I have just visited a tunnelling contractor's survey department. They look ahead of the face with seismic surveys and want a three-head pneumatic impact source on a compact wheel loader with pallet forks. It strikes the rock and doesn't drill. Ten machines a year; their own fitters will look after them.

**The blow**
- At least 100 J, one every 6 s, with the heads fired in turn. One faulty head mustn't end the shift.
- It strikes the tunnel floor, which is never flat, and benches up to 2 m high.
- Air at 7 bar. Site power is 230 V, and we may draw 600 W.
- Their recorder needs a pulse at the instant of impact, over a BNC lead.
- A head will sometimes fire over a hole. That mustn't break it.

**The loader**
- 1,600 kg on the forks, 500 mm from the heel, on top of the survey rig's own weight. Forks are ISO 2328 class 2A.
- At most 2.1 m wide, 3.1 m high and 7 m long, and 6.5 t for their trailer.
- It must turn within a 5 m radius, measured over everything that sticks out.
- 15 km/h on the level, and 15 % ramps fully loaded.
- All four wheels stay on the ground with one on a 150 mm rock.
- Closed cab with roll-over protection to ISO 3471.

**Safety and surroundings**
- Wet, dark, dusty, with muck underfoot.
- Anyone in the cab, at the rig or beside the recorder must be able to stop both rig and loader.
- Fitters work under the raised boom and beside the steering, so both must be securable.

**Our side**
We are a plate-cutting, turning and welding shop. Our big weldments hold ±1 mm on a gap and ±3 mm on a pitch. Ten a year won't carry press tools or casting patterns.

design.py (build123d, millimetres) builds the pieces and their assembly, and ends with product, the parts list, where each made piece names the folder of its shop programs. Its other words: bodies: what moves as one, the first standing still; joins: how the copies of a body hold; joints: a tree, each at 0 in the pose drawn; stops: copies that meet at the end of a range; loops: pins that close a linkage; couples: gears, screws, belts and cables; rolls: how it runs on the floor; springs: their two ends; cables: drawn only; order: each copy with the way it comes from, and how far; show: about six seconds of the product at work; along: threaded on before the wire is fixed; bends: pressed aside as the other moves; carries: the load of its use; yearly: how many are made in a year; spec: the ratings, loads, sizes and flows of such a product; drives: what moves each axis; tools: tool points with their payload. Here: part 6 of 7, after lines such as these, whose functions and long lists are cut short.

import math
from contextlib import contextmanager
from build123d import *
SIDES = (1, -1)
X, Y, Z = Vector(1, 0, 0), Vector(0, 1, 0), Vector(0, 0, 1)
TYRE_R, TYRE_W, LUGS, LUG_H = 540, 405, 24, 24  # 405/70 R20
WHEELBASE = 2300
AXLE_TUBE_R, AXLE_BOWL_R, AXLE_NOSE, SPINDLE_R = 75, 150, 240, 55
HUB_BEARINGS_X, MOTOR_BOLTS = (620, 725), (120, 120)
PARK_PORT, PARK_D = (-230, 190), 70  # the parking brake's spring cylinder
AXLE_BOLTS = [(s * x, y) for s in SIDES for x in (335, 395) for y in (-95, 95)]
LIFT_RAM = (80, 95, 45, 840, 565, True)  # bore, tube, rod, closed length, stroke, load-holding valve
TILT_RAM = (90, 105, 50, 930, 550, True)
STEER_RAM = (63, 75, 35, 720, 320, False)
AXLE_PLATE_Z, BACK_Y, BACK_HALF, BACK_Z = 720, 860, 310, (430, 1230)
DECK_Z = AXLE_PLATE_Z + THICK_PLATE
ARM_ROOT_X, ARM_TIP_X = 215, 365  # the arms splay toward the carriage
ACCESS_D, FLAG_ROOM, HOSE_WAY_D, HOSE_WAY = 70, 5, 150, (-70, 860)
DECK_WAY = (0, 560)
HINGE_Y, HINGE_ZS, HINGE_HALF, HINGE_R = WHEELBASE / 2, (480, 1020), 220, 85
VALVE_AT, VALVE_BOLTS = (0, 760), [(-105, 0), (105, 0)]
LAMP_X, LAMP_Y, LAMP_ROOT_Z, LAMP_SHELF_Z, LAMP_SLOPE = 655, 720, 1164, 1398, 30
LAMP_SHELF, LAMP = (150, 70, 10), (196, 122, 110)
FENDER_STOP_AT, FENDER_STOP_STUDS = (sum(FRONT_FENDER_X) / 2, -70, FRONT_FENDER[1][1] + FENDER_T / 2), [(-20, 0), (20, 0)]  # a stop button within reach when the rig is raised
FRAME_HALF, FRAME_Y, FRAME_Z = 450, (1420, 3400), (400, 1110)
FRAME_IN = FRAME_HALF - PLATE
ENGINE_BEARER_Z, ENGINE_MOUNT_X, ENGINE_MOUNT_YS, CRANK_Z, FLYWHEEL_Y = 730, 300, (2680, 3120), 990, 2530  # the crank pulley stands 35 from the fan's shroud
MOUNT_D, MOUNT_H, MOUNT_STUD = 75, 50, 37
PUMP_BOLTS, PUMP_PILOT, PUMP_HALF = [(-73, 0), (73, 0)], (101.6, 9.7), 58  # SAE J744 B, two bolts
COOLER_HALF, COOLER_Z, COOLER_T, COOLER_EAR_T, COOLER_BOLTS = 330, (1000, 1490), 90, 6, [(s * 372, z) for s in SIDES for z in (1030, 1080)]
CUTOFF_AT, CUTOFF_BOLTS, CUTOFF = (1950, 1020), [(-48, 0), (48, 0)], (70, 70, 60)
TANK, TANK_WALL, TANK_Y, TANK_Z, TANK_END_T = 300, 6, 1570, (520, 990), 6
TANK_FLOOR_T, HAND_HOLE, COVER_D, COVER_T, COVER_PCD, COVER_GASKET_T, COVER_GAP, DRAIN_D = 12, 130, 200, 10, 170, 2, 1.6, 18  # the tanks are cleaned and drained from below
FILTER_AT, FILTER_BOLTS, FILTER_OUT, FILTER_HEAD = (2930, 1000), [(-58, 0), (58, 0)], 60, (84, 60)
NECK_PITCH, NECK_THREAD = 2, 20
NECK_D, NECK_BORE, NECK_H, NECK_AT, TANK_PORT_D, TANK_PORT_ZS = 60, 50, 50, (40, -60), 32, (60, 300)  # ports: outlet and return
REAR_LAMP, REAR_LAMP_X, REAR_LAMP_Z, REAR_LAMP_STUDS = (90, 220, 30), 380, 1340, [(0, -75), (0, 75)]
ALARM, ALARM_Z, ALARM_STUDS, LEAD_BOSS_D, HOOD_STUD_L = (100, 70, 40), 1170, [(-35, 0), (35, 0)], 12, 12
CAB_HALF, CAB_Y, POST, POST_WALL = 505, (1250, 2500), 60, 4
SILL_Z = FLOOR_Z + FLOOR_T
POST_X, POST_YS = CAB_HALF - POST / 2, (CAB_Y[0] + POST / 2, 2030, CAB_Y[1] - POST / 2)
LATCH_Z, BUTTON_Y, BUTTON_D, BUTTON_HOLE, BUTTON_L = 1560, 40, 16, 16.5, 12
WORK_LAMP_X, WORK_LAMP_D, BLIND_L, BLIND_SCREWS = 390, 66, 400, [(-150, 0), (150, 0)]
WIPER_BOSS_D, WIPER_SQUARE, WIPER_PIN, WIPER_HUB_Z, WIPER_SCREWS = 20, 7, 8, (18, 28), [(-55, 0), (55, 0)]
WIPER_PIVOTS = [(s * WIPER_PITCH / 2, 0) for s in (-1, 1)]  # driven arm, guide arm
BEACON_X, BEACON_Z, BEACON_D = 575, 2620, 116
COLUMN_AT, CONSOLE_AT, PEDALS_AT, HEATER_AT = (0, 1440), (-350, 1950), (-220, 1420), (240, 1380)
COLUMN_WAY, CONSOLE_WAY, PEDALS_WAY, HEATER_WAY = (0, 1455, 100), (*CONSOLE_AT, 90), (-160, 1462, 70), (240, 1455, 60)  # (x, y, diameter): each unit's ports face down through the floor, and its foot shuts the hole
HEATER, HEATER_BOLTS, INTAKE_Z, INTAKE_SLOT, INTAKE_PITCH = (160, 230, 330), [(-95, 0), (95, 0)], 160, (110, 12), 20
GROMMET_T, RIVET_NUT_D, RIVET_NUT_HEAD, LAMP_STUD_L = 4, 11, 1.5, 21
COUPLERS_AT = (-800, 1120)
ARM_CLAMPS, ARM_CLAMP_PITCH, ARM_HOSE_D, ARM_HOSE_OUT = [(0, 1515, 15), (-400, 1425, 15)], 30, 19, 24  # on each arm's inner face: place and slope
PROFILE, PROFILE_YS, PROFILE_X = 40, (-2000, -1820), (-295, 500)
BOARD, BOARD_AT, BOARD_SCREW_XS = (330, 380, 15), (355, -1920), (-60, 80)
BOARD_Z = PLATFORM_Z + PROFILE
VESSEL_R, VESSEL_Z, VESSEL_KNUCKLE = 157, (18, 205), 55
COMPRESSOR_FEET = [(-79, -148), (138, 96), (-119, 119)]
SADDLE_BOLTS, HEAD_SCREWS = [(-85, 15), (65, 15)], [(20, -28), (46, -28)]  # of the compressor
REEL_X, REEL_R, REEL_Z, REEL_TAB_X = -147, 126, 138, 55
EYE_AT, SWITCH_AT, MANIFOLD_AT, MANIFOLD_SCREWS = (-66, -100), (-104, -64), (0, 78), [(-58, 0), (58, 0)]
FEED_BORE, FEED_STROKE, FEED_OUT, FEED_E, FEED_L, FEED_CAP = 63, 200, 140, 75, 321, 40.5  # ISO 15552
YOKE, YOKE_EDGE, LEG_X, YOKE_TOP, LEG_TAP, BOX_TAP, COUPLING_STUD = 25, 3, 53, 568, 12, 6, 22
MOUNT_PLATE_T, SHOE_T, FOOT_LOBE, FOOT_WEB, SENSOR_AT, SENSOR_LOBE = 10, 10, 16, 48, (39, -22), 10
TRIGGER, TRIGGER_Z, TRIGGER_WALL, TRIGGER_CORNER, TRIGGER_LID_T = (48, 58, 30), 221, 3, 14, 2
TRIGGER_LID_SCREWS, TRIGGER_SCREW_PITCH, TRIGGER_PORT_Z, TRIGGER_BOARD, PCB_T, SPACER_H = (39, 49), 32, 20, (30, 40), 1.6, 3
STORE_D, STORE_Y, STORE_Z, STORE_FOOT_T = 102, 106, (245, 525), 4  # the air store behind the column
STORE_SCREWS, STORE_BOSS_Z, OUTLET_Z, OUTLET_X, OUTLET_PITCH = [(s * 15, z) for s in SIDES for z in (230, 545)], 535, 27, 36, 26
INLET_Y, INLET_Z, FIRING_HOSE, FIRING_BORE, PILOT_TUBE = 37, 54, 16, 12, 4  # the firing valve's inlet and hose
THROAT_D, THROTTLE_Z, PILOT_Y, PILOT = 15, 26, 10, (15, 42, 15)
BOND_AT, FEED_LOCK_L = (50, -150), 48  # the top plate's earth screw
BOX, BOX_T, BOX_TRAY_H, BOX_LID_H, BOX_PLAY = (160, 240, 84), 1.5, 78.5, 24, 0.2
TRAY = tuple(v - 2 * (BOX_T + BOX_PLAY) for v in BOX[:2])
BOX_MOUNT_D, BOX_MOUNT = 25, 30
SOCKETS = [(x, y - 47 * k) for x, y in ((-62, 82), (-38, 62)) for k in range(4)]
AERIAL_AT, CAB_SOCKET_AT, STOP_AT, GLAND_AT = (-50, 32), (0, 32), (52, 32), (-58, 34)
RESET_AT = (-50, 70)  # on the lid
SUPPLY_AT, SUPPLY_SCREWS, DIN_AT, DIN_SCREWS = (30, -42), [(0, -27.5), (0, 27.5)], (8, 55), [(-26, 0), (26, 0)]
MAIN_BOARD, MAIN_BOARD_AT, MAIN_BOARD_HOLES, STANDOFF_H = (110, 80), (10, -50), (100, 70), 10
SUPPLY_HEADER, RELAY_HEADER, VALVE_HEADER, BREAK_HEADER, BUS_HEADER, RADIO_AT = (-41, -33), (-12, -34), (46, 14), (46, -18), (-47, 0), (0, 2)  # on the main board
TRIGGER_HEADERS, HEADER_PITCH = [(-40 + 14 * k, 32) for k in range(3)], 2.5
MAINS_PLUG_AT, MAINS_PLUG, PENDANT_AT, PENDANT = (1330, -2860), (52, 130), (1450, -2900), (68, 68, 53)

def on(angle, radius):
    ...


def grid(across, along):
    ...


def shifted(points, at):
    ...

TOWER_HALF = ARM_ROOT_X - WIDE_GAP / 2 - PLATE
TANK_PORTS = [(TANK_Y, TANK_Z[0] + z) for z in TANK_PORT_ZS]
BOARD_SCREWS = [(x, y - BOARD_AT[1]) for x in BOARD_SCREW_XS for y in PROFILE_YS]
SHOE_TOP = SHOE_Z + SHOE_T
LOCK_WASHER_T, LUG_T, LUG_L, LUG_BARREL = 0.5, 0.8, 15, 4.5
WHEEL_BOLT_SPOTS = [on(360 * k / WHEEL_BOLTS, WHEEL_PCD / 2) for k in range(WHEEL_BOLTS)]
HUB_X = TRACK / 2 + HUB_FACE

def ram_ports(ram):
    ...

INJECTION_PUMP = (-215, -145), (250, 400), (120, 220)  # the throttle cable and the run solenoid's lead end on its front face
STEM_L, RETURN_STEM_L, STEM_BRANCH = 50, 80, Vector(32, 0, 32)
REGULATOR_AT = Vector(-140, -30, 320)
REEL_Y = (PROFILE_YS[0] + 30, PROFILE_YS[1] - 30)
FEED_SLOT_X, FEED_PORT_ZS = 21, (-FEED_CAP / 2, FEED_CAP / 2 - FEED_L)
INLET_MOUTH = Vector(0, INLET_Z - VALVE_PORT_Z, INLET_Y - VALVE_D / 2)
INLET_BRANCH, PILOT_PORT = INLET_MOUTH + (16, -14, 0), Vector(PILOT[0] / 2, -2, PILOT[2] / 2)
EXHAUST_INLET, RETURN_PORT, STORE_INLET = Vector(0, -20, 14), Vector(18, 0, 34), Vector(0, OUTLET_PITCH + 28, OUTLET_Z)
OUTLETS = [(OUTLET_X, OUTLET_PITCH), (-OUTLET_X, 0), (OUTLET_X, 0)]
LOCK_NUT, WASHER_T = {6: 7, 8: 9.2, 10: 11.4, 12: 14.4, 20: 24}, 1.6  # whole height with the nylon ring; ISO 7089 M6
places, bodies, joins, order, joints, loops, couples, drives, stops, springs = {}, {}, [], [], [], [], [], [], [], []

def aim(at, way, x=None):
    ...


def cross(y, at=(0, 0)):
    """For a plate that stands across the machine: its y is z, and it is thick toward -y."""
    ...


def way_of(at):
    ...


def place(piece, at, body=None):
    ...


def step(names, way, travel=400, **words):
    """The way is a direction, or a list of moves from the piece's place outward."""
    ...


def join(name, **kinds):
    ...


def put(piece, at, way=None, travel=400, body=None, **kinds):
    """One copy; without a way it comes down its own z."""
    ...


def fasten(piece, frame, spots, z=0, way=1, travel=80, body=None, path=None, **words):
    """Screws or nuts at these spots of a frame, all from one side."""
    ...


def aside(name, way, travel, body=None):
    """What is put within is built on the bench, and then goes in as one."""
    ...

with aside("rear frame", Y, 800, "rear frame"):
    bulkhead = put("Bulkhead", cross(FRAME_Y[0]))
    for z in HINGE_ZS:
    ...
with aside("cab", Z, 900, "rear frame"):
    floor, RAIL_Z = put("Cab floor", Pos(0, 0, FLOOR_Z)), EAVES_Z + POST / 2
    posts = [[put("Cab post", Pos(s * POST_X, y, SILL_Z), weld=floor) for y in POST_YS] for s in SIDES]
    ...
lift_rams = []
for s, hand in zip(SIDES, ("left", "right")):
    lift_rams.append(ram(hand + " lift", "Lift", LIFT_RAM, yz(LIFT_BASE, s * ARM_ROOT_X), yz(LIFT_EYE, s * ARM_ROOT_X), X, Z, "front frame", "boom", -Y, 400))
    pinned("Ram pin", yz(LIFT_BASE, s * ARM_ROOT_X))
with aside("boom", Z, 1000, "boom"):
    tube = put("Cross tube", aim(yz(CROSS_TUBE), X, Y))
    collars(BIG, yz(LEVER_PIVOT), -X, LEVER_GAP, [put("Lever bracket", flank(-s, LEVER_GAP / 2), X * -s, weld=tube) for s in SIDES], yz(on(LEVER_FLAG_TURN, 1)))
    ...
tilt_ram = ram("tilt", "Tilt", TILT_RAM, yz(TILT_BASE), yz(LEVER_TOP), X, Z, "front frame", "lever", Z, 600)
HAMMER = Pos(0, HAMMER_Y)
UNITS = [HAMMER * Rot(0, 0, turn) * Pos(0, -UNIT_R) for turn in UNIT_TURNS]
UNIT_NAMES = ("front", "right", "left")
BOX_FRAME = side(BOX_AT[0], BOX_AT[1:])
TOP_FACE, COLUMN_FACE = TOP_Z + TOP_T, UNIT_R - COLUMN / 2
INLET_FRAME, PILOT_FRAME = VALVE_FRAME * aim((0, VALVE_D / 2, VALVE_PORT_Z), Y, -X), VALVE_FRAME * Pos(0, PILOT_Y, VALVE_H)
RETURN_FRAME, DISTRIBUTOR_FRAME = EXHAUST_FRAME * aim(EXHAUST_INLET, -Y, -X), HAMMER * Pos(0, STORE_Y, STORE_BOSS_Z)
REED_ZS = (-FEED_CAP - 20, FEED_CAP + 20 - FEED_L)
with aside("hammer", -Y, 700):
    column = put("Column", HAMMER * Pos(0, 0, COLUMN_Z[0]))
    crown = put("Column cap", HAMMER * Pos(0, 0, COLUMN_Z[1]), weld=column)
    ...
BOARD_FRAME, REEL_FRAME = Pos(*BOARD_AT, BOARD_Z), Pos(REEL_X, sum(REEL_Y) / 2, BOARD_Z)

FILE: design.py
fasten("Screw M6x25", BOARD_FRAME, BOARD_SCREWS, BOARD[2] + WASHER_T)
step([place("Reel stand", REEL_FRAME), place("Reel drum", cross(REEL_Y[1], (REEL_X, BOARD_Z + REEL_Z)))], Z, 600)
fasten("Screw M6x12", Pos(), [(REEL_X + REEL_TAB_X, y) for y in PROFILE_YS], BOARD_Z + 3, travel=20)
COMPRESSOR = BOARD_FRAME * Pos(0, 0, BOARD[2])
with aside("compressor", Z, 600):
    step([place("Vessel", COMPRESSOR), place("Compressor handle", COMPRESSOR), *[place("Compressor foot", COMPRESSOR * Pos(*p)) for p in COMPRESSOR_FEET]], Z)
    step([place("Compressor motor", COMPRESSOR), place("Compressor head", COMPRESSOR)], [Z * 10, Y * 400])
    fasten("Screw M6x12", COMPRESSOR, SADDLE_BOLTS, VESSEL_Z[1] + 14, travel=20)
    fasten("Screw M6x30", COMPRESSOR, HEAD_SCREWS, 368, path=[Z * 80, Y * 200])
    put("Filter regulator", COMPRESSOR * Pos(REGULATOR_AT), -X, 60)
order.append({"put": [place("Ratchet strap", COMPRESSOR)], "in_place": "tied"})
join("Ratchet strap-1", tie=["Compressor board-1", "Compressor handle-1"])

put("Mains plug", aim((*MAINS_PLUG_AT, MAINS_PLUG[0] / 2), -Y, X), Z, body="front frame")  # it lies on the floor at the end of its lead, and is counted with the front frame
put("Stop pendant", Pos(*PENDANT_AT), body="front frame")  # likewise; it lies by the operator of the recorder


# ================================================================ leads and hoses
# Supply rails
#   230 V, 4 A: site mains, plug with a 30 mA residual-current breaker, orange lead, cable reel. One socket feeds the compressor (450 W), one the control box: breaker, then supply.
#     Earth goes to the tray's stud, and on to supply, lid and top plate, which bonds hammer and platform.
#   24 V, 2.2 A: the supply in the box. The safety relay switches the valves' share of it (1.1 A).
#   3.3 V, 0.5 A: regulator on the main board, for its controller, radio, bus and the three trigger boards.
#   7 bar, 49 L/min: compressor (8 to 10 bar), filter regulator, manifold, 2 L air store, firing valves. A blow takes 3 L of free air, 36 L/min at one in 5 s.
#   1 bar: at rest each pilot valve holds its poppet shut and feeds the barrel's front through the return regulator, while the throttle lets the rear off in 3 s; on firing the quick exhaust empties the front.
#   12 V, 74 Ah: the loader's battery and alternator, with an isolator on the minus post. It feeds the starter and, through the 50 A main fuse and the key switch and fuses in the steering column,
#     lamps (14 A), blower (7 A), horn, wiper, beacon, reversing alarm, the pump's direction solenoids, the console's run relay and the safety relay in the box.
#   Oil: drive pump 420 bar to both axle motors; gear pump 235 bar, 72 L/min to valve block and steering unit. The return runs through cooler and filter; the case drains join it at the filter.
#   Pilot oil, 25 bar: charge pump, cut-off valve, console, and from there joystick, pedals and the release of both parking brakes. Console and pedals drain to the cut-off valve, and that straight to the tank.
# Drivers and inputs
#   Pilot valves, 0.1 A each: main board, MOSFET outputs 1 to 3, white leads. Manifold: RS-485 and 24 V by its lead; it works three feed valves and the dump valve, 0.04 A a coil.
#   Shock sensors: blue leads to the trigger boards, red leads on to the main board. The black line takes the time break to the pendant, for the recorder.
#   Six reed switches, a pressure switch for each feed and the green one for the supply: the manifold's inputs. A head fires only with its own preload, and short of its stroke's end.
#   Stop buttons on box, pendant, console and front fenders: in series on both channels of the safety relay, which runs on the loader's 12 V, with or without mains. Any of them drops it, and it stays off until the reset button on the box is pressed.
#     One contact switches the hammer's valves: the store is dumped, and the feed valves vent, so the anvils stop pressing. The main board reads this rail, and drops its sequence.
#     Two in series switch the console's run relay, which feeds the pilot cut-off valve and, through a relay that drops 8 s later, the engine's run solenoid: boom and drive pump go to neutral, the springs set the parking brakes, and only then the engine stops, and with it the steering.
#     The cab's lead has eight cores: 12 V and return, both channels out and back, and the run relay's pair. Without the hammer, a plug with three links puts both channels in series with that pair.
#     The run relay holds itself in by its own contact. Only the key's start position sets it, by a core of the console's 12 V lead and a diode that keeps the holding current off the starter; so letting a button out never frees the brakes.
#     The fenders' buttons lie in series with the console's; their cores share the headlamps' leads and the console's 12 V lead.
#   Lift and tilt cylinders: valve block, worked by the console's pilot hoses. Steering cylinder: steering unit. Brakes: a line from the pedals to each axle.
#   Axle motors: drive pump; the drive pedal sets its stroke, the column's lever its direction, and in reverse also lamps and alarm. Engine speed: hand throttle and cable. Wiper: its switch on the column.
#   No oil line enters the cab: column, console and pedals have their ports under the floor.
# Hose ends, ferrules and the small clips along the way are not drawn, and a lead with several cores is drawn as one
cables = []
RUBBER, RED, WHITE = "black rubber", "#d8303a plastic", "#e8e4da plastic"


def to_world(frame, *way):
    """Points (x, y, z) or (x, y, z, direction) of a frame."""
    return [(*(frame * Pos(p[:3])).position, *[way_of(frame * aim((0, 0, 0), v)) for v in p[3:]]) for p in way]


def cable(d, finish, *way):
    """A name sets the body of the points after it; a point without a direction heads from its forerunner to its follower."""
    marks = []
    for item in way:
        if isinstance(item, str):
            body = item
        else:
            marks.append((body, Vector(*item[:3]), *item[3:]))
    through = []
    for k, (body, at, *given) in enumerate(marks):
        before, after = marks[max(k - 1, 0)][1], marks[min(k + 1, len(marks) - 1)][1]
        heading = given[0] if given else sum((v.normalized() for v in (at - before, after - at) if v.length), Vector())
        through.append([body, [round(v, 2) for v in at], [round(v, 4) for v in Vector(heading).normalized()]])
    cables.append({"d": d, "finish": finish, "through": through})


def at_hammer(*way):
    return to_world(HAMMER, *way)


def in_box(*way):
    return to_world(BOX_FRAME, *way)


def from_plug(k, reach):
    """Out of the k-th plug of the control box, and round to point down."""
    x, y = SOCKETS[k]
    return in_box((x, y, -52, -Z), (x - 8, y - reach, -52 - reach, -Y))


TRIGGER_PLUG = (LEG_X, -YOKE / 2 - TRIGGER_PORT_Z, TRIGGER_Z + TRIGGER[1] / 2 + 52)
RED_WAYS = [  # where they pass the forks, the side units' leads keep 15 inside them
    (7, [(-10, -185, 805), (70, -190, 780), (160, -165, 745)], [(135, -50, 610), (72, -42, 470)]),
    (6, [(-70, -170, 845), (-150, -110, 800), (-175, -95, 750), (-142, -85, 700)], [(34, -24, 610), (64, -26, 505), (72, -56, 420), (60, -46, 355)]),
    (5, [(-25, -195, 820), (60, -205, 770), (155, -130, 770), (140, -40, 700)], [(24, -24, 610), (62, -26, 505), (62, -40, 400)]),
]
VALVE_WAYS = [
    (0, [(-35, -215, 820), (70, -200, 760), (125, -140, 680)], [(100, -34, 610), (28, -36, 594)]),
    (1, [(-55, -210, 820), (-80, -225, 690), (-110, -160, 610)], [(65, -12, 615), (12, -22, 595)]),  # the loop is slack for the feed
    (2, [(-20, -205, 815), (60, -180, 755), (130, -75, 690)], [(-35, -26, 615), (-8, -26, 585)]),
]
HOSE_X = 80.5  # clear of gussets and bracket
AIR_WAYS = [  # the loops roll with the slides
    [(104, 140, 630, Z), (100, 132, 715, Z), (HOSE_X + 5, 76, 770, -Y), (HOSE_X + 5, -55, 770, -Y), (45, -HOSE_X - 2, 750)],
    *[[(s * (HOSE_X + 3), STORE_Y, 612, Z), (s * HOSE_X, STORE_Y / 2, 672, -Y)] for s in (-1, 1)],
]
for name, unit, (red, red_high, red_low), (grey, grey_high, grey_low), air_way, (out_x, out_y), x in zip(UNIT_NAMES, UNITS, RED_WAYS, VALVE_WAYS, AIR_WAYS, OUTLETS, (0, -19, 19)):
    slide, (px, py, pz) = name + " slide", TRIGGER_PLUG
    cable(5, RED, "carriage", *from_plug(red, 30 + 6 * (7 - red)), *at_hammer(*red_high), slide, *to_world(unit, *red_low, (px, py, pz, -Z)))
    cable(4, WHITE, "carriage", *from_plug(grey, 55 - 8 * grey), *at_hammer(*grey_high), slide, *to_world(unit, *grey_low), *to_world(unit * PILOT_FRAME, (0, 13 - PILOT[1], PILOT[2], -Z)))
    cable(FIRING_HOSE, RUBBER, "carriage", *to_world(DISTRIBUTOR_FRAME, (out_x, out_y, OUTLET_Z, X * out_x)), *at_hammer(*air_way), slide, *to_world(unit, (0, INLET_Y, YOKE_TOP + 10, -Z)), *to_world(unit * INLET_FRAME, (*INLET_MOUTH, -Y)))
    cable(PILOT_TUBE, RUBBER, slide, *to_world(unit * INLET_FRAME, (*INLET_BRANCH, X)), *to_world(unit * PILOT_FRAME, (-29, 12, 3, -Y), (-PILOT_PORT.X, PILOT_PORT.Y, PILOT_PORT.Z, X)))
    cable(PILOT_TUBE, RUBBER, slide, *to_world(unit * RETURN_FRAME, (*RETURN_PORT, X)), *to_world(unit, (63, -47, 160), (74, -15, 172), (71, 22, 180), (52, 50, 200), (48, 54, 250, Z), (46, 54, 460, Z), (36, 26, 524)), *to_world(unit * PILOT_FRAME, (*PILOT_PORT, -X)))  # returns the striker
    sensor = Vector(*on(315, 1))
    cable(4, "#2f6fd0 plastic", slide, *to_world(unit, (px, py + 12, TRIGGER_Z - 8, -Y), (px, py, TRIGGER_Z - 22, -Z), (px, py, TRIGGER_Z - 36, -Z), (66, -34, 135), (70, -34, 100), (64, -42, 64), (*(Vector(*SENSOR_AT, SHOE_TOP + 12) + sensor * 6), -sensor)))
    for k, finish in enumerate((RED, WHITE, RUBBER), -1):
        cable(1.5, finish, slide, *to_world(unit, (px + 2 * k, py, TRIGGER_Z + 20, -Z), (px + 2 * k, py + 12, TRIGGER_Z + 9, Y)))
    for z, t, port in ((TOP_FACE - FEED_PORT_ZS[0] + 24, 1, 900), (TOP_FACE - FEED_PORT_ZS[1] - 24, -1, 970)):
        cable(8, "#2f6fd0 plastic", "carriage", *to_world(unit, (0, FEED_E / 2 + 16, z, Z * t)), *at_hammer((x, MANIFOLD_AT[1] - 14, port, Y)))
    cable(PILOT_TUBE, "#2f6fd0 plastic", "carriage", *to_world(unit, (0, FEED_E / 2 + FEED_LOCK_L - 8, TOP_FACE - FEED_PORT_ZS[0] + 18, Z)), *at_hammer((x, MANIFOLD_AT[1] - 14, 958, Y)))  # opens the feed lock
    for z, port in zip(REED_ZS, (925, 945)):
        cable(3, RUBBER, "carriage", *to_world(unit, (-FEED_SLOT_X, FEED_E / 2 - 1, TOP_FACE - z, Y)), *at_hammer((x, MANIFOLD_AT[1] - 14, port, Y)))
cable(6, WHITE, "carriage", *from_plug(3, 30), *at_hammer((-62, -150, 850), (-56, -56, 880), (-40, 20, 890), (-38, MANIFOLD_AT[1] - 14, 890, Y)))
cable(4, RUBBER, "carriage", *at_hammer((*SWITCH_AT, TOP_FACE + 100, Z), (-80, -62, 945), (-50, -40, 945), (-38, MANIFOLD_AT[1] - 14, 935, Y)))
cable(4, "#2f6fd0 plastic", "carriage", *at_hammer((SWITCH_AT[0] + 22, SWITCH_AT[1], TOP_FACE + 20, X), (-56, -40, 845), (-42, 20, 865), (-38, MANIFOLD_AT[1] - 14, 865, Y)))  # the supply's pressure
cable(10, RUBBER, "carriage", *at_hammer((-48, MANIFOLD_AT[1] + 15, 850, -X), (-88, 135, 820), (-92, 190, 680), (-72, 200, 575), (-25, 200, 562)), *to_world(DISTRIBUTOR_FRAME, (*STORE_INLET, -Y)))
cable(10, RUBBER, "carriage", *to_world(COMPRESSOR, (*(REGULATOR_AT - X * 30), -X)), *at_hammer((110, 330, 1030), (38, 200, 910), (38, MANIFOLD_AT[1] + 22, 890, -Y)))

TRAILING = [(270, -2470, 700), (350, -2490, 570), (445, -2505, 395), (575, -2520, 215), (705, -2535, 125), (890, -2550, 50), (1140, -2580, 8), (1270, -2700, 8)]
BESIDE = [(x + 9, y, z + 4) for x, y, z in TRAILING]
REEL_SOCKETS = [(REEL_X + x, REEL_Y[0] - 12, BOARD_Z + REEL_Z + z, -Y) for x, z in (on(100, 42), on(340, 42))]
cable(11, "#f07818 plastic", "carriage", (REEL_X + REEL_R - 25, -1910, BOARD_Z + REEL_Z, X - Z), (30, -1945, 815), (110, -2080, 790), (175, -2250, 780), (200, -2400, 770), *TRAILING[:-2], "front frame", *TRAILING[-2:], (*MAINS_PLUG_AT, MAINS_PLUG[0] / 2, -Y))
cable(6, RUBBER, "carriage", *from_plug(4, 42), *at_hammer((-25, -215, 830), (60, -220, 790), (190, -170, 780)), *BESIDE[:-2], "front frame", *BESIDE[-2:], (PENDANT_AT[0], PENDANT_AT[1] + PENDANT[1] / 2 + 22, PENDANT[2] / 2, -Y))
cable(8, RUBBER, "carriage", REEL_SOCKETS[0], (-90, -2080, 950), (150, -2120, 960), (400, -2110, 1020), *to_world(COMPRESSOR, (94, -95, 285, Y)))
cable(8, RUBBER, "carriage", REEL_SOCKETS[1], (-40, -2110, 830), (150, -2190, 790), (195, -2400, 750), (135, -2520, 755), *in_box((GLAND_AT[0], -150, GLAND_AT[1], Y), (GLAND_AT[0], -100, GLAND_AT[1], Y), (-48, -20, 40), (-10, DIN_AT[1] - 40, 40, Y + X)))


def header(at, pin, row):
    """A lead's end in a header of the main board, in the box's coordinates."""
    x, y, _ = Vector(*at) + row * (pin * HEADER_PITCH)
    return MAIN_BOARD_AT[0] - x, MAIN_BOARD_AT[1] + y, BOX[2] - BOX_T - STANDOFF_H - PCB_T - 4, Z


LUG_MOUTH = (LUG_L - 4, 0, LUG_BARREL / 2)
SOCKET_WIRES = [*[(k, header(VALVE_HEADER, 2 * k, -Y)) for k in range(3)], (3, header(BUS_HEADER, 1, Y)), (4, header(BREAK_HEADER, 0, -Y)), (4, (DIN_AT[0] + 2, DIN_AT[1] - 40, 58, Y)), *[(7 - k, header(at, 1, X)) for k, at in enumerate(TRIGGER_HEADERS)]]
for d, finish, *way in (
    (3, "#9fb82a plastic", (GLAND_AT[0], -105, GLAND_AT[1], Y), (-64, -96, 20), *to_world(tray_lugs[0], (*LUG_MOUTH, -X))),  # earth
    (3, "#9fb82a plastic", *to_world(tray_lugs[2], (*LUG_MOUTH, X)), (-38, -72, 24), (-52, -45, 48), (-58, -15, 70), *to_world(lid_lugs[0], (*LUG_MOUTH, -X))),
    (3, "#9fb82a plastic", *to_world(tray_lugs[1], (*LUG_MOUTH, X)), (-17, -89, 22), (-20, -70, 38), (-8, -10, 40), (0, 0, 17.5, -Z)),
    (5, RUBBER, (0, DIN_AT[1] - 40, 35, -Y), (12, 0, 17.5, -Z)),  # breaker to supply
    (3, RED, (*RESET_AT, BOX[2] - 20, -Z), (-42, 68, 48), (DIN_AT[0] - 20, 66, 40, X)),  # reset button
    (4, RED, (STOP_AT[0], 71, STOP_AT[1], -Y), (DIN_AT[0] + 20, 52, STOP_AT[1], -X)),  # stop button
    (4, RED, (CAB_SOCKET_AT[0], 109, CAB_SOCKET_AT[1], -Y), (DIN_AT[0] + 6, DIN_AT[1] + 40, CAB_SOCKET_AT[1] + 12, -Y)),  # the cab's lead
    *[(2, finish, (48 - 5 * k, 0, 17.5, Z), (50 - 4 * k, -35, 44), header(SUPPLY_HEADER, k, X)) for k, finish in enumerate((RED, RUBBER))],
    *[(2, RED, (22 - 4 * k, DIN_AT[1] - 40, 48, -Y), (22 - 4 * k, -55, 44), header(RELAY_HEADER, k, X)) for k in range(2)],
    (2, RUBBER, (AERIAL_AT[0], 109, AERIAL_AT[1], -Y), (-40, 30, 55), header(shifted([(6, 6)], RADIO_AT)[0], 0, X)),
    *[(3, WHITE, (*SOCKETS[k], 9, Z), (SOCKETS[k][0] + 6, (SOCKETS[k][1] - 40) / 2, 42), end) for k, end in SOCKET_WIRES],
):
    cable(d, finish, "carriage", *in_box(*way))
cable(3, "#9fb82a plastic", "carriage", *to_world(BOX_FRAME * OUTER_LUG, (*LUG_MOUTH, X)), *at_hammer((52, -116, 836, -Z)), *to_world(PLATE_LUG, (*LUG_MOUTH, -X)))  # bonds the hammer


def over_hinge(dx, dz):
    """Forward through bulkhead and back plate, past the steering hinge."""
    x, z = HOSE_WAY[0] + dx, HOSE_WAY[1] + dz
    return ["rear frame", (x, FRAME_Y[0] + 40, z, -Y), (x, FRAME_Y[0] - 50, z, -Y), (x / 2, HINGE_Y, z - 130, -Y), "front frame", (x, BACK_Y + 50, z, -Y), (x, BACK_Y - 10, z, -Y)]


def ram_port(at, sizes, k):
    return to_world(at, (*ram_ports(sizes)[k], -Z))[0]


def in_clamps(row, out):
    """Forward through an arm's clamps, in their upper or lower hole."""
    return [(*(Vector(y, z, out) + Vector(*on(slope + 90, row * ARM_CLAMP_PITCH / 2))), -Vector(*on(slope, 1))) for y, z, slope in ARM_CLAMPS]


(OIL_TANK, OIL_RETURN), (FUEL_TANK, FUEL_RETURN) = ([(s * (FRAME_HALF - STEM_L), *port, X * way) for port, way in zip(TANK_PORTS, (-s, s))] for s in SIDES)
OIL_RETURN, OIL_DRAIN = (FRAME_HALF - RETURN_STEM_L, *OIL_RETURN[1:]), (FRAME_HALF - STEM_BRANCH.Z, TANK_Y, TANK_PORTS[1][1] + STEM_BRANCH.X, -Z)
INJECTION_X, INJECTION_Y = INJECTION_PUMP[0][0], FLYWHEEL_Y + INJECTION_PUMP[1][0]
VALVE_BACK, VALVE_FRONT = VALVE_AT[1] + 55, VALVE_AT[1] - 55
cable(44, RUBBER, "rear frame", OIL_TANK, (220, 1610, 590), (120, 1730, 730), (45, 1980, 940), (20, FLYWHEEL_Y - 400, 965, Y))
cable(10, RUBBER, "rear frame", FUEL_TANK, (-355, 1620, 660), (-340, 1900, 930), (-290, 2400, 1000), (-290, 2700, 1120), (INJECTION_X, 2860, 1150, X))
cable(10, RUBBER, "rear frame", (INJECTION_X, 2890, 1175, -X), (-310, 2720, 1135), (-310, 2400, 1015), (-355, 1900, 950), (-345, 1630, 850), FUEL_RETURN)
cable(32, RUBBER, "rear frame", (108, 3120, CRANK_Z + 410, Z), (150, 3150, 1490), (270, 3200, 1480), (300, FRAME_Y[1] - COOLER_T, 1450, Y))  # cooling water
cable(32, RUBBER, "rear frame", (300, FRAME_Y[1] - COOLER_T, 1090, -Y), (280, 3190, 1050), (150, 3100, 1000, -X))
cable(24, RUBBER, "rear frame", (-20, FLYWHEEL_Y - 400, 1015, -Y), (-50, 1800, 930), *over_hinge(22, -36), (HOSE_WAY[0] + 22, VALVE_BACK, HOSE_WAY[1] - 36, -Y))
cable(24, RUBBER, "rear frame", (-300, FRAME_Y[1] - COOLER_T, 1025, -Y), (-370, 3100, 960), (-360, 2500, 950), (-200, 1800, 880), *over_hinge(-2, -42), (HOSE_WAY[0] - 2, VALVE_BACK, HOSE_WAY[1] - 42, -Y))
FILTER_X = FRAME_IN - FILTER_OUT
cable(27, RUBBER, "rear frame", (300, FRAME_Y[1] - COOLER_T, 1025, -Y), (355, 3150, 1005), (FILTER_X, FILTER_AT[0] + FILTER_HEAD[0] / 2, FILTER_AT[1], -Y))
cable(27, RUBBER, "rear frame", (FILTER_X, FILTER_AT[0] - FILTER_HEAD[0] / 2, FILTER_AT[1], -Y), (370, 2300, 960), (320, 1850, 920), (275, 1650, 850), OIL_RETURN)
cable(19, RUBBER, "rear frame", (PUMP_HALF, 2450, CRANK_Z + 55, X), (200, 2470, 1030), (320, 2620, 1050), (368, 2830, 1085), (FILTER_X, FILTER_AT[0], FILTER_AT[1] + FILTER_HEAD[1] / 2, -Z))  # case drains: pump to the filter's free port
MOTOR_DRAIN_Y, MOTOR_TOP = AXLE_NOSE + 150, TYRE_R + 68
cable(16, RUBBER, "rear frame", (-PUMP_HALF, 2450, CRANK_Z + 55, -X), (-190, 2380, 1060), (-200, 2200, 1040), (-150, 1850, 940), *over_hinge(-26, -24), (-100, 720, 838), (-92, 600, 810), (-48, 530, DECK_Z - 10, -Z), (-35, 480, 685), (0, MOTOR_DRAIN_Y, MOTOR_TOP, -Z))
cable(16, RUBBER, "rear frame", (-PUMP_HALF, 2450, CRANK_Z - 30, -X), (-185, 2410, 965), (-180, 2200, 975), (-70, 1990, 860), "rear axle", (0, WHEELBASE - MOTOR_DRAIN_Y, MOTOR_TOP, -Z))
for s, (dx, dz) in zip(SIDES, ((-10, 42), (-38, 24))):
    x, z = HOSE_WAY[0] + dx, HOSE_WAY[1] + dz
    cable(24, RUBBER, "rear frame", (PUMP_HALF * s, 2340, CRANK_Z + 40, X * s), (150 * s, 2240, 1030), (90 * s - 40, 1850, 990), *over_hinge(dx, dz), (x, VALVE_FRONT, z, -Y), (30 * s - 10, DECK_WAY[1] + 15, DECK_Z - 10, -Z), (30 * s, 545, 620), (30 * s, AXLE_NOSE + 205, TYRE_R, -Y))
    cable(24, RUBBER, "rear frame", (PUMP_HALF * s, 2400, CRANK_Z - 40, X * s), (170 * s, 2280, 950), (110 * s, 2000, 900), (40 * s - 15, 1780, 740), "rear axle", (30 * s, 1765, 600), (30 * s, WHEELBASE - AXLE_NOSE - 205, TYRE_R, Y))
for s, hand, at in zip(SIDES, ("left", "right"), lift_rams):
    for k, t in enumerate(SIDES):
        x, barrel = s * (ARM_ROOT_X + 20 * t), hand + " lift barrel"
        cable(16, RUBBER, "front frame", (85 * s, VALVE_AT[1] - 35 + 25 * k, DECK_Z + 60, X * s + Z), (95 * s, 730 + 18 * k, 930), (s * (TOWER_HALF + 10), 730 + 20 * k, 1000, X * s), (x, 700 + 20 * k, 1110), (x, 620, 1260),
              barrel, *to_world(at, *[(u, 0, v) for u, v in ([(70, 170)], [(70, 200), (220, 170), (400, 120), (640, 130)])[k]]), ram_port(at, LIFT_RAM, k))
for k, s in enumerate(SIDES):
    cable(16, RUBBER, "front frame", (25 * s, VALVE_AT[1] - 35, DECK_Z + 90, Z), (25 * s, 690, 1430), (25 * s, 640, 1580), "tilt barrel", *to_world(tilt_ram, *[(u, 0, v) for u, v in ([(85, 180)], [(120, 215), (400, 130), (640, 135)])[k]]), ram_port(tilt_ram, TILT_RAM, k))
for k, s in enumerate(SIDES):  # along the right arm to the couplers
    y, z = COUPLERS_AT[0] + 30, COUPLERS_AT[1] + 20 * s
    cable(19, RUBBER, "front frame", (-73, VALVE_AT[1] + 20 * s, DECK_Z + 90, Z), (-95, 720 + 20 * s, 1150), (-105, 700 + 20 * s, 1480), (-105, 590, 1640 + 20 * s),
          "boom", *to_world(arm_faces[1], (400, 1590 + 15 * s, 60), *in_clamps(s, ARM_HOSE_OUT), (-630 - 12 * s, 1310 + 10 * s, ARM_HOSE_OUT), (-690 - 15 * s, 1170 + 12 * s, ARM_HOSE_OUT), (y, z, ARM_HOSE_OUT, -X)))


def from_cab(way, dx, dy, drop=75):
    """From a unit's foot, down through the floor."""
    x, y = way[0] + dx, way[1] + dy
    return ["rear frame", (x, y, SILL_Z, -Z), (x, y, SILL_Z - drop, -Z)]


def into_cab(*port):
    return [(*p[:3], Z) for p in from_cab(*port)[:0:-1]]


def at_cutoff(*way):
    return to_world(CUTOFF_FRAME, *way)


PUMP_END, PUMP_VALVE_Y, CUTOFF_HALF = FLYWHEEL_Y - 400, FLYWHEEL_Y - 295, CUTOFF[0] / 2
for k, s in enumerate(SIDES):
    cable(13, RUBBER, *from_cab(COLUMN_WAY, 26 - 16 * k, -10), "steering barrel", *to_world(steering_ram, (ram_ports(STEER_RAM)[k].X, -70, 125)), ram_port(steering_ram, STEER_RAM, k))
    cable(13, RUBBER, *from_cab(COLUMN_WAY, 30 - 16 * k, 8), (60 - 16 * k, 1560, 1040), (80 - 16 * k, 1850, 1050), (30, PUMP_END, 1010 + 15 * s, Y))
    cable(19, RUBBER, *from_cab(HEATER_WAY, 12 * s, 6), (250 + 12 * s, 1590, 1020), (262 + 12 * s, 2000, 1075), (235 + 12 * s, 2450, 1085), (205 + 12 * s, 2560, 1160), (150 + 12 * s, 2570, 1290 + 15 * s), (80, FLYWHEEL_Y + 110, 1335 + 15 * s, Y))  # the heater's water
# pilot oil
cable(8, RUBBER, "rear frame", (-40, FLYWHEEL_Y - 260, CRANK_Z + 45, -Y), (-130, 2200, 1075), (-300, 2100, 1050), *at_cutoff((CUTOFF_HALF, 10, 42, -X)))  # from the charge pump
cable(8, RUBBER, *from_cab(CONSOLE_WAY, -32, 10, 40), *at_cutoff((10, CUTOFF_HALF, 40, -Y)))
cable(10, RUBBER, *from_cab(CONSOLE_WAY, -32, -10, 40), *at_cutoff((-10, CUTOFF_HALF, 40, -Y)))  # the console's drain
cable(8, RUBBER, *from_cab(CONSOLE_WAY, -14, -30, 40), (-335, 1820, 1085), (-215, 1560, 1060), *into_cab(PEDALS_WAY, -18, 8))  # on to the pedals
cable(10, RUBBER, *from_cab(PEDALS_WAY, -18, -8), (-240, 1530, 1030), (-370, 1760, 1005), *at_cutoff((-CUTOFF_HALF, -18, 42, X)))  # the pedals' drain
cable(12, RUBBER, "rear frame", *at_cutoff((-CUTOFF_HALF, 12, 42, -X)), (-330, 1800, 1040), (-150, 1740, 1105), (200, 1680, 1105), (390, 1600, 1000), OIL_DRAIN)
cable(26, RUBBER, *from_cab(CONSOLE_WAY, 20, -14, 30), (-250, 1830, 1040), (-45, 1620, 985), *over_hinge(30, 22), (-50, VALVE_AT[1] + 18, DECK_Z + 124, -Y))  # six spool lines, in one sleeve
cable(8, RUBBER, *from_cab(PEDALS_WAY, 0, 20), (-135, 1580, 1065), (-20, 1900, 1090), (0, 2140, 1085), (0, PUMP_VALVE_Y, CRANK_Z + 85, Y))  # sets the drive pump's stroke
BRAKE_PORT = (120, 132)
cable(8, RUBBER, *from_cab(PEDALS_WAY, 0, -10), (-150, 1520, 950), *over_hinge(-42, -12), (-105, 690, 830), (-25, 535, 790), (0, 520, DECK_Z - 10, -Z), (-90, 470, 640), (-BRAKE_PORT[0], 300, 548), (-BRAKE_PORT[0], BRAKE_PORT[1], TYRE_R, -Y))
cable(8, RUBBER, *from_cab(PEDALS_WAY, 16, 4), (-60, 1600, 1030), (140, 1780, 900), (150, 1950, 660), "rear axle", (BRAKE_PORT[0], 2080, 550), (BRAKE_PORT[0], WHEELBASE - BRAKE_PORT[1], TYRE_R, Y))
cable(8, RUBBER, *from_cab(CONSOLE_WAY, 0, -34, 40), (-240, 1740, 1000), (-15, 1560, 915), *over_hinge(42, -6), (-30, 810, 900), (-95, 745, 900), (-70, 620, 840), (-20, 500, DECK_Z - 10, -Z), (-95, 425, 665), (-200, 320, 600), (*PARK_PORT, TYRE_R, -Y))  # parking brakes
cable(8, RUBBER, *from_cab(CONSOLE_WAY, 32, 10, 40), (-200, 1950, 1090), (120, 1920, 1010), (185, 1900, 860), (175, 1930, 650), "rear axle", (-PARK_PORT[0] - 5, 2030, 560), (-PARK_PORT[0], WHEELBASE - PARK_PORT[1], TYRE_R, Y))
# engine and battery
cable(8, RUBBER, *from_cab(CONSOLE_WAY, 16, 28, 30), (-310, 2090, 1095), (-260, 2470, 1090), (-215, 2640, 1170), (-185, INJECTION_Y, CRANK_Z + 200, Y))  # throttle cable
cable(5, RED, *from_cab(CONSOLE_WAY, 0, 32, 30), (-330, 2090, 1090), (-275, 2470, 1080), (-215, 2660, 1120), (-185, INJECTION_Y, CRANK_Z + 145, Y))  # run solenoid
cable(5, RED, *from_cab(CONSOLE_WAY, 10, 8, 40), *at_cutoff((0, 18, CUTOFF[2] + 28, -Y)))  # cut-off valve
cable(6, RED, *from_cab(COLUMN_WAY, -30, 20), (-70, 1560, 1085), (-270, 1850, 1115), *into_cab(CONSOLE_WAY, -4, -12, 30))  # 12 V for the console
cable(6, RED, *from_cab(COLUMN_WAY, -16, 32), (-25, 1580, 1075), (-70, 2000, 1100), (-130, 2190, 1095), (-95, FLYWHEEL_Y - 276, CRANK_Z + 80, X))  # forward and reverse solenoids
cable(12, RED, "rear frame", *to_world(FUSE_FRAME, (0, 0, 15, Z), (-60, 25, 65), (-165, 40, 0)), (205, 2955, 1110), (195, FLYWHEEL_Y + 330, CRANK_Z + 20, -Y))
cable(12, RUBBER, "rear frame", *to_world(ISOLATOR_FRAME, (-14, 45, 7, -X), (-130, 40, 15)), (150, 2725, 1255, -X))
for k, (finish, end) in enumerate(((RED, to_world(FUSE_FRAME, (-130, -90, 15), (-14, -28, 7, X))), (RUBBER, to_world(ISOLATOR_FRAME, (-130, 15, 15), (-14, 25, 7, X))))):  # from the main fuse and the isolator
    cable(8, finish, *from_cab(COLUMN_WAY, 12 - 12 * k, 34), (50 - 12 * k, 1590, 1080), (190 - 12 * k, 2000, 1090), (195 - 12 * k, 2420, 1090), (228, 2590, 1105 + 20 * k), (222, 2690 - 40 * k, 1240), *end)
cable(5, RED, *from_cab(COLUMN_WAY, 26, 26), (75, 1580, 1075), (205, 2000, 1060), (215, 2400, 1062), (232, 2560, 1060), (220, FLYWHEEL_Y + 100, CRANK_Z + 50, Y))  # key switch to starter
cable(8, RUBBER, *from_cab(CONSOLE_WAY, -16, -14, 40), (-270, 1750, 1040), (-75, 1560, 930), *over_hinge(4, 18), (-30, 815, 930), (70, 760, 1100), (105, 700, 1480), (105, 590, 1640),  # the cab's lead to the safety relay
      "boom", *to_world(arm_faces[0], (400, 1590, -60), *in_clamps(1, -ARM_HOSE_OUT), (-640, 1320, -ARM_HOSE_OUT), (-950, 1030, -ARM_HOSE_OUT), (-1150, 910, -60)),
      "carriage", (200, -1330, 880), (130, -1470, 860), (110, -1700, 770), (100, -1790, 790), (100, -2060, 790), *at_hammer((165, 120, 900), (170, -10, 1120), (125, -105, 1190)), *in_box((CAB_SOCKET_AT[0], TRAY[1] / 2 + 52, CAB_SOCKET_AT[1], -Y)))
for s in SIDES:  # from the headlamps on to the fenders' stop buttons: along lamp arm and stay
    cable(5, RED, "front frame", (s * (LAMP_X + 20), LAMP_Y + LAMP[2] / 2, 1499, Y), (s * 685, 812, 1445), (s * 600, 778, 1330), (s * 480, 775, 1230), (s * 395, 760, 1160), (s * 355, 690, 1125), (s * 360, 560, 1100), (s * 420, 440, 1092), (s * 540, 300, 1160), (s * 640, 130, 1185),
          (s * FENDER_STOP_AT[0], FENDER_STOP_AT[1] + PENDANT[1] / 2 + 22, FENDER_STOP_AT[2] + PENDANT[2] / 2, -Y))
# lamps, horn, wiper and blower
for s in SIDES:
    cable(6, RUBBER, *from_cab(COLUMN_WAY, -14 + 5 * s, 0), (-40 + 10 * s, 1520, 905), *over_hinge(10 * s + 2, -2), (60 * s, 800, 960), (s * (TOWER_HALF + 10), 765, 1000, X * s), (s * 215, 800, 1120), (s * 235, 850, 1280), (s * 290, 860, 1300), (s * 360, 810, 1280), (s * 560, 775, 1370), (s * LAMP_X, 815, 1450), (s * LAMP_X, LAMP_Y + LAMP[2] / 2, 1499, -Y))
    cable(6, RUBBER, *from_cab(COLUMN_WAY, 14 * s, -32, 12), (s * 45, 1395, 1143), (s * 250, 1330, 1145), (s * 470, 1240, 1152), (s * 490, 1238, 1260, Z), (s * 490, 1244, 2400, Z), (s * (WORK_LAMP_X + WORK_LAMP_D / 2), CAB_Y[0] - 40, RAIL_Z, X * -s))
cable(5, RUBBER, *from_cab(COLUMN_WAY, -28, -22, 12), (-60, 1415, 1143), (-220, 1355, 1130), *to_world(HORN_FRAME, (85, -35, 25), (19, -62, 12, -X)))
cable(5, RUBBER, *from_cab(COLUMN_WAY, 36, 22, 12), (70, 1510, 1144), (150, 1690, 1144), (440, 2250, 1145), (455, 2400, 1145), (485, 2505, 1150), (492, 2514, 1300, Z), (492, 2510, 2480, Z), (BEACON_X, POST_YS[-1] + 5, BEACON_Z + 20, -Y))
cable(5, RUBBER, *from_cab(PEDALS_WAY, 16, 18), (-90, 1480, 1060), *into_cab(COLUMN_WAY, -32, 6))  # brake lamp switch
cable(8, RUBBER, *from_cab(COLUMN_WAY, -18, 18), (-50, 1580, 1060), (-230, 2100, 1095), (-320, 2470, 1085), (-390, 2700, 1130), (-400, 3200, 1280), *to_world(HOOD_FRAMES[1], (0, 0, -8, Z)))
cable(6, RUBBER, "rear frame", *to_world(HOOD_FRAMES[1], (0, 0, -8, -Z)), (-385, 3350, 1420), (-300, 3290, 1565), (300, 3290, 1565), (385, 3350, 1420), *to_world(HOOD_FRAMES[0], (0, 0, -8, Z)))
cable(5, RUBBER, "rear frame", *to_world(HOOD_FRAMES[0], (0, 0, -8, -Z)), (REAR_LAMP_X + 20, 3360, 1255), *to_world(HOOD_FRAMES[2], (0, 0, -8, Z)))
cable(5, RUBBER, "rear frame", (-20, COLUMN_AT[1] - 55, 1500, -Y), *to_world(WIPER_FRAME, (-20, -45, -55, Z)))
cable(5, RUBBER, "rear frame", (55, COLUMN_AT[1] - 30, 1470, X), (HEATER_AT[0] - HEATER[0] / 2, COLUMN_AT[1] - 30, 1460, X))

# ================================================================ pieces
S355, S235, ALLOY, ALUMINIUM = "structural steel S355", "mild steel S235", "alloy steel 42CrMo4", "aluminium 6061-T6"
BLACK, GREY, YELLOW, BLUE = "#1b1d22 paint", "#3c4048 paint", "#e3b417 paint", "#2a6fc0 paint"
MADE = [  # material, finish, pieces
    (S355, BLACK, "Axle plate, Inner plate, Outer plate, Back plate, Tower plate, Tilt lug, Hinge tongue, Front steering lug, Bulkhead, Clevis plate, Frame side, Rock plate, Tail plate, Cab bearer, Engine bearer, Belly plate, Rear steering lug"),
    (S355, BLACK, "Hinge gusset, Steering stop, Lock lug, Lock shelf, Front bearer, Tow eye"),
    (S355, "#c0281e paint", "Lock bar, Boom prop"),
    (S235, BLACK, "Lamp arm, Lamp shelf, Sign plate, Front stay, Rear stay, Front fender, Rear fender, Tank shell, Tank floor, Tank lid, Filler neck, Step, Counterweight slab, Fender skirt, Step cheek, Tank cover, Mount cup, Battery shelf"),
    (S235, BLACK, "Cab floor, Cab post, Roof rail, Cross rail, Brow rail, Roof plate, Front panel, Rear panel, Quarter panel, Sill panel, Door frame, Window frame, Mirror arm, Post rail, Door rail, Beacon pole, Sill rail, Waist rail, Floor hatch"),
    (S235, YELLOW, "Hood side, Hood top, Hood post, Hood door"),
    (S355, YELLOW, "Big collar, Small collar, Arm boss, Lever boss, Link boss, Arm core, Arm skin, Cross tube, Tube cap, Lever bracket, Rollback stop, Dump stop, Lift lug, Lever plate, Upper web, Lower web, Tilt link, Big flag, Small flag, Tall boss, Short boss"),
    ("structural steel S690", GREY, "Top bar"),
    (S355, GREY, "Bottom bar, Bar stiffener, Upright, Carriage rib, Hook plate, Link ear, Top tube"),
    (S235, GREY, "Cheek, Hammer bracket"),
    (ALLOY, "steel", "Arm pin, Lever pin, Rock pin, Ram pin, Striker"),
    (ALLOY, "blackened steel", "Anvil, Front cap"),
    (ALLOY, "zinc steel", "Rear cap"),
    ("wear steel 450 HB", "blackened steel", "Thrust plate"),
    (S235, BLUE, "Cross beam, Short bar, Stringer, Short stringer, Crush sleeve"),
    (S355, "zinc steel", "Clamp strap, Snubbing washer"),
    (S235, "zinc steel", "Column, Column cap, Gusset, Column pad"),
    (ALUMINIUM, "anodised aluminium", "Plain leg, Trigger leg, Yoke bar, Lower flange, Upper flange, Top plate, Tie plate, Saddle, Trigger box, Trigger lid"),
    ("aluminium 7075-T6", "anodised aluminium", "Mount plate, Shoe"),
    (ALUMINIUM, "black anodised aluminium", "Valve body"),
    ("acetal (POM)", "white plastic", "Poppet"),
    ("aluminium 6063-T6", "anodised aluminium", "Deck profile"),
    ("stainless steel 304", "stainless steel", "Barrel"),
    ("steel DC01", "#c9cfd8 paint", "Box tray, Box lid"),
    ("plywood", "white paint", "Compressor board"),
    ("rubber NBR", "black rubber", "Rest pad, Anvil cushion, Trigger gasket, Tank gasket, Hatch gasket"),
    ("ASA", "black plastic", "Roof cap"),
    ("FR4", "green", "Main board, Trigger board"),
]
pieces = {name: {"folder": name.lower().replace(" ", "_"), "material": material, "finish": finish} for material, finish, names in MADE for name in names.split(", ")}


def thread(male, d, pitch, start, end):
    return {"male": male, "d": d, "pitch": pitch, "from": list(start), "to": list(end)}


def tapped(d, pitch, spots, z0, z1):
    return [thread(False, d, pitch, (*p, z0), (*p, z1)) for p in spots]


def stud(d, pitch, length):
    return [thread(True, d, pitch, (0, 0, 0), (0, 0, -length))]


def buy(sold_as, *parts):
    """Each part of a bought unit: piece, material, finish, grams, and its threads if it has any."""
    for name, material, finish, grams, *threads in parts:
        pieces[name] = {"bought": sold_as, "material": material, "finish": finish, "grams": grams, **({"threads": threads[0]} if threads else {})}


buy("wheel: tyre 405/70 R20 on rim 13 x 20", ("Tyre", "rubber", "#1c1c1f rubber", 88000), ("Rim", "steel", YELLOW, 42000))
NOSE_TAPS = [thread(False, 12, 1.75, (x, AXLE_NOSE, z), (x, AXLE_NOSE - 28, z)) for x, z in grid(*MOTOR_BOLTS)]

buy("planetary drive axle 20:1 with differential, disc brakes, spring-applied parking brake 4500 N m and self-regulating piston motor 45 to 30 cm3, 420 bar",
    ("Front axle", "ductile iron", BLACK, 165000, NOSE_TAPS + tapped(20, 2.5, AXLE_BOLTS, AXLE_PLATE_Z - TYRE_R, AXLE_PLATE_Z - TYRE_R - 45)), ("Rear axle", "ductile iron", BLACK, 155000, NOSE_TAPS),
    ("Hub", "ductile iron", BLACK, 38000, tapped(20, 2.5, WHEEL_BOLT_SPOTS, HUB_X, HUB_X - 28)), ("Hub bearing", "bearing steel", "steel", 2600), ("Half shaft", "steel", "steel", 8500),
    ("Differential", "steel", "steel", 19000), ("Pinion", "steel", "steel", 12000), ("Drive motor", "cast iron", BLACK, 16000))
for kind, sizes, barrel_g, rod_g in (("Lift", LIFT_RAM, 18000, 12500), ("Tilt", TILT_RAM, 21500, 18500), ("Steering", STEER_RAM, 9000, 7500)):
    buy(f"hydraulic cylinder {sizes[0]}/{sizes[2]} x {sizes[4]}, bushed eyes for 40 mm pins, 250 bar" + ", with load-holding valve" * sizes[5], (kind + " barrel", "steel", BLACK, barrel_g), (kind + " rod", "steel, hard chromed", "chrome", rod_g))
buy("wrapped composite bush 50 x 55 x 40", ("Big bush", "steel strip with bronze and PTFE lining", "bronze", 124))
buy("wrapped composite bush 40 x 44 x 30", ("Small bush", "steel strip with bronze and PTFE lining", "bronze", 60))
buy("wrapped composite bush 30 x 34 x 20", ("Anvil bush", "steel strip with bronze and PTFE lining", "bronze", 30))
buy("bronze thrust washer 50.2 x 78 x 2 with grease pockets", ("Thrust washer", "phosphor bronze", "bronze", 48))
buy("pivot shims 51 x 80, steel, 0.25, 0.5, 1 and 2 thick, stacked to suit", ("Shim pack", "steel", "steel", 70))
buy("detent pin 10 x 65 with ring", ("Prop pin", "stainless steel", "stainless steel", 60))
buy("hitch pin 25 x 50, hardened", ("Hitch pin", "steel", "zinc steel", 260))
buy("spring cotter clip DIN 11024, 4 mm", ("Spring cotter", "spring steel", "zinc steel", 14))
buy("shaft circlip DIN 471 40 x 1.75", ("Anvil circlip", "spring steel", "blackened spring steel", 7))
buy("two-piece captive cab mount 90 x 28 for a 45 hole, steel sleeve for M20, 5 kN", ("Cab mount", "steel and bonded elastomer", "black", 420), ("Rebound rubber", "steel and bonded elastomer", "black", 160))
buy("cone-head lubricating nipple, M10x1, short", ("Grease nipple", "zinc steel", "zinc steel", 6, stud(10, 1, 5.5)))
buy("rubber buffer mount 75 x 50 M12, two studs 37 mm", ("Big mount", "steel and bonded elastomer", "black", 490, stud(12, 1.75, MOUNT_STUD) + [thread(True, 12, 1.75, Z * MOUNT_H, Z * (MOUNT_H + MOUNT_STUD))]))
buy("rubber buffer mount 25 x 30 M6, two studs 18 mm", ("Box mount", "steel and bonded elastomer", "black", 35, stud(6, 1, 18) + [thread(True, 6, 1, Z * BOX_MOUNT, Z * (BOX_MOUNT + 18))]))
buy("elastomer spring ISO 10069, 32 x 13.5 x 32, 70 Shore A, 200 N/mm, 2300 N", ("Buffer", "rubber CR", "#9a9ea3 rubber", 28))
buy("elastomer spring ISO 10069, 32 x 13.5 x 40, 90 Shore A, 460 N/mm, 5500 N", ("Rebound spring", "polyurethane rubber", "#2a2b30 rubber", 32))
buy("hardened heavy washer 8.4 x 30 x 5", ("Thick washer", "hardened steel", "blackened steel", 26))
buy("diesel engine, 4 cylinders, 3.3 L, 50 kW, with 12 V starter, alternator, run solenoid, governor lever, fan, air filter, silencer and SAE B pump pad", ("Engine", "cast iron", GREY, 340000, [thread(False, 12, 1.75, (x, 0, z), (x, 30, z)) for x, z in PUMP_BOLTS]))
buy("axial piston drive pump 56 cm3, 420 bar, SAE B flange, with 12 V forward and reverse solenoids, charge pump, flushing valve, gear pump 72 L/min, 235 bar, and priority valve for the steering", ("Pumps", "cast iron", BLACK, 48000))
buy("water and oil cooler 660 x 490 with shroud and foam seals", ("Cooler", "aluminium", "aluminium", 28000))
buy("spin-on return oil filter 10 micron, 100 L/min, with bypass and a free port for leakage oil", ("Oil filter", "aluminium and steel", BLACK, 2200))
buy("magnetic drain plug M18x1.5 with sealing ring", ("Drain plug", "zinc steel", "zinc steel", 50, stud(DRAIN_D, 1.5, 12)))
buy("starter battery 12 V 74 Ah", ("Battery", "PP and lead", "black plastic", 18000))
buy("hydraulic spool valve block, 3 sections, closed work ports with shock valves, 235 bar", ("Valve block", "cast iron", BLACK, 11000))
buy("filler cap with breather and dipstick, M60x2", ("Filler cap", "PA6", "black plastic", 90, tapped(NECK_D, NECK_PITCH, [(0, 0)], -NECK_THREAD, 0)))
buy("weld-on block with two flat-face hydraulic couplers 1/2 inch", ("Coupler block", "mild steel", "zinc steel", 2200))
buy("weld-on twin clamp for 19 mm hoses", ("Arm clamp", "mild steel and PP", YELLOW, 120))
buy("weld-on ball stud 22 mm", ("Lever stud", "mild steel", YELLOW, 75))
buy("weld-on stem for 19 mm hose, with a 12 mm branch", ("Return stem", "mild steel", BLACK, 140))
for name, hose, grams in (("Suction stem", 32, 140), ("Fuel stem", 8, 100)):
    buy(f"weld-on stem for {hose} mm hose", (name, "mild steel", BLACK, grams))
buy("clamp-on battery terminal fuse 12 V 50 A", ("Main fuse", "brass and PA6", "red plastic", 60))
buy("clamp-on battery isolator switch 12 V 250 A", ("Isolator", "brass and PA6", "black plastic", 180))
buy("hydraulic pilot cut-off solenoid valve 3/2, vents when off, 12 V 16 W, 35 bar, with a tank gallery", ("Pilot cutoff", "aluminium and steel", "aluminium", 1100))
buy("horn 12 V 40 W, 110 dB", ("Horn", "steel", BLACK, 280))
LAMP_THREADS, ALARM_THREADS = ([thread(True, 6, 1, (*p, 0), (*p, -HOOD_STUD_L)) for p in studs] for studs in (REAR_LAMP_STUDS, ALARM_STUDS))
buy("LED rear lamp 12 V 8 W: tail, brake, indicator, reversing and reflector", ("Rear lamp", "PA6", "black plastic", 300, LAMP_THREADS), ("Rear lens", "PC", "#c0281e plastic", 90))
buy("reversing alarm 12 V 5 W, 102 dB", ("Reversing alarm", "PA6", "black plastic", 250, ALARM_THREADS))
buy("rubber edge grommet for a 130 mm hole in a 20 mm wall", ("Frame grommet", "rubber", "black rubber", 65))
buy("rubber-lined clamp with foot for a hose bundle of 116 mm", ("Hose clamp", "zinc steel", "zinc steel", 180))
buy("blind rivet nut M8, flat head, sheet 3-5.5, steel", ("Rivet nut", "zinc steel", "zinc steel", 7, tapped(8, 1.25, [(0, 0)], -11, -19)))
for name, grams in (("Windscreen", 11200), ("Rear window", 7800), ("Quarter glass", 5000), ("Door glass", 10600)):
    buy(f"toughened safety glass 6 mm, {name.lower()}", (name, "glass", "clear", grams))
buy("weld-on hinge 140 x 20", ("Hinge foot", "mild steel", BLACK, 170), ("Hinge head", "mild steel", BLACK, 120))
buy("weld-on rotary door latch with release lever and striker", ("Door latch", "mild steel", BLACK, 380, [thread(False, BUTTON_D, 1.5, (0, BUTTON_Y, 0), (-BUTTON_L, BUTTON_Y, 0))]), ("Door striker", "mild steel", "zinc steel", 50))
buy("lockable push button for a rotary latch, M16x1.5", ("Door button", "zinc", "chrome", 50, stud(BUTTON_D, 1.5, BUTTON_L)))
buy("weld-on door handle 120", ("Door handle", "mild steel", BLACK, 280))
buy("weld-on ball stud 22 mm for a door holder", ("Door stud", "mild steel", BLACK, 75))
buy("rubber door holder socket for a 22 mm ball, M10 stud, holds 150 N", ("Door stop", "rubber", "black rubber", 70, stud(10, 1.5, 10)))
buy("low suspension seat with belt", ("Seat", "steel and foam", "#2a2b30 plastic", 32000))
buy("cab heater and demister, water 4 kW, blower 12 V 80 W, with fresh-air filter and foam-sealed intake", ("Heater", "steel and PP", "#2a2b30 plastic", 5500))
buy("self-adhesive one-way vent flap for a 50 mm hole", ("Vent flap", "EPDM", "black rubber", 40))
buy("self-adhesive EPDM foam strip 16 x 11", ("Door seal", "EPDM foam", "black rubber", 90))
buy("emergency glass hammer in its clip", ("Glass hammer", "PA6 and steel", "red plastic", 170))
buy("roller sun blind 400", ("Sun blind", "aluminium", "black plastic", 250))
buy("steering column with wheel, key switch, fuses, forward-neutral-reverse lever, lamp, wiper and horn switch, and hydrostatic steering unit 160 cm3, 175 bar", ("Steering column", "steel", "#2a2b30 plastic", 16000))
buy("joystick console with pilot valve, parking brake valve, hand throttle, run relay 12 V, off-delay relay 12 V 8 s, and stop button with 2 NC", ("Console", "steel", "#2a2b30 plastic", 8000))
buy("pedal unit: drive pilot valve and brake valve, with brake lamp switch", ("Pedals", "steel", BLACK, 4000))
LAMP_STUD = [thread(True, 10, 1.5, (0, -LAMP[1] / 2 - 30, -LAMP[2] / 2), (0, -LAMP[1] / 2 - 30 - LAMP_SHELF[2], -LAMP[2] / 2))]
buy("headlamp with indicator 12 V 55 W", ("Headlamp", "PA6", "black plastic", 800, LAMP_STUD), ("Left headlamp", "PA6", "black plastic", 800, LAMP_STUD), ("Headlamp lens", "glass", "chrome", 200), ("Indicator lens", "PC", "#d9a58a plastic", 50))
buy("LED work lamp 12 V 15 W", ("Work lamp", "aluminium", BLACK, 300, stud(8, 1.25, LAMP_STUD_L)), ("Work lamp lens", "PC", "#c8ccd0 plastic", 15))
WIPER_STUD = [thread(True, 6, 1, (*p, WIPER_HUB_Z[1] + 11), (*p, WIPER_HUB_Z[1] + 0.2)) for p in ((0, 0), WIPER_PIVOTS[1])]
buy("wiper gear motor 12 V 30 W, 72 degrees, self-parking, with a pin for the guide arm",
    ("Wiper motor", "zinc", BLACK, 1600, tapped(6, 1, WIPER_SCREWS, 0, -14) + WIPER_STUD[1:]), ("Wiper spindle", "stainless steel", "stainless steel", 60, WIPER_STUD[:1]))
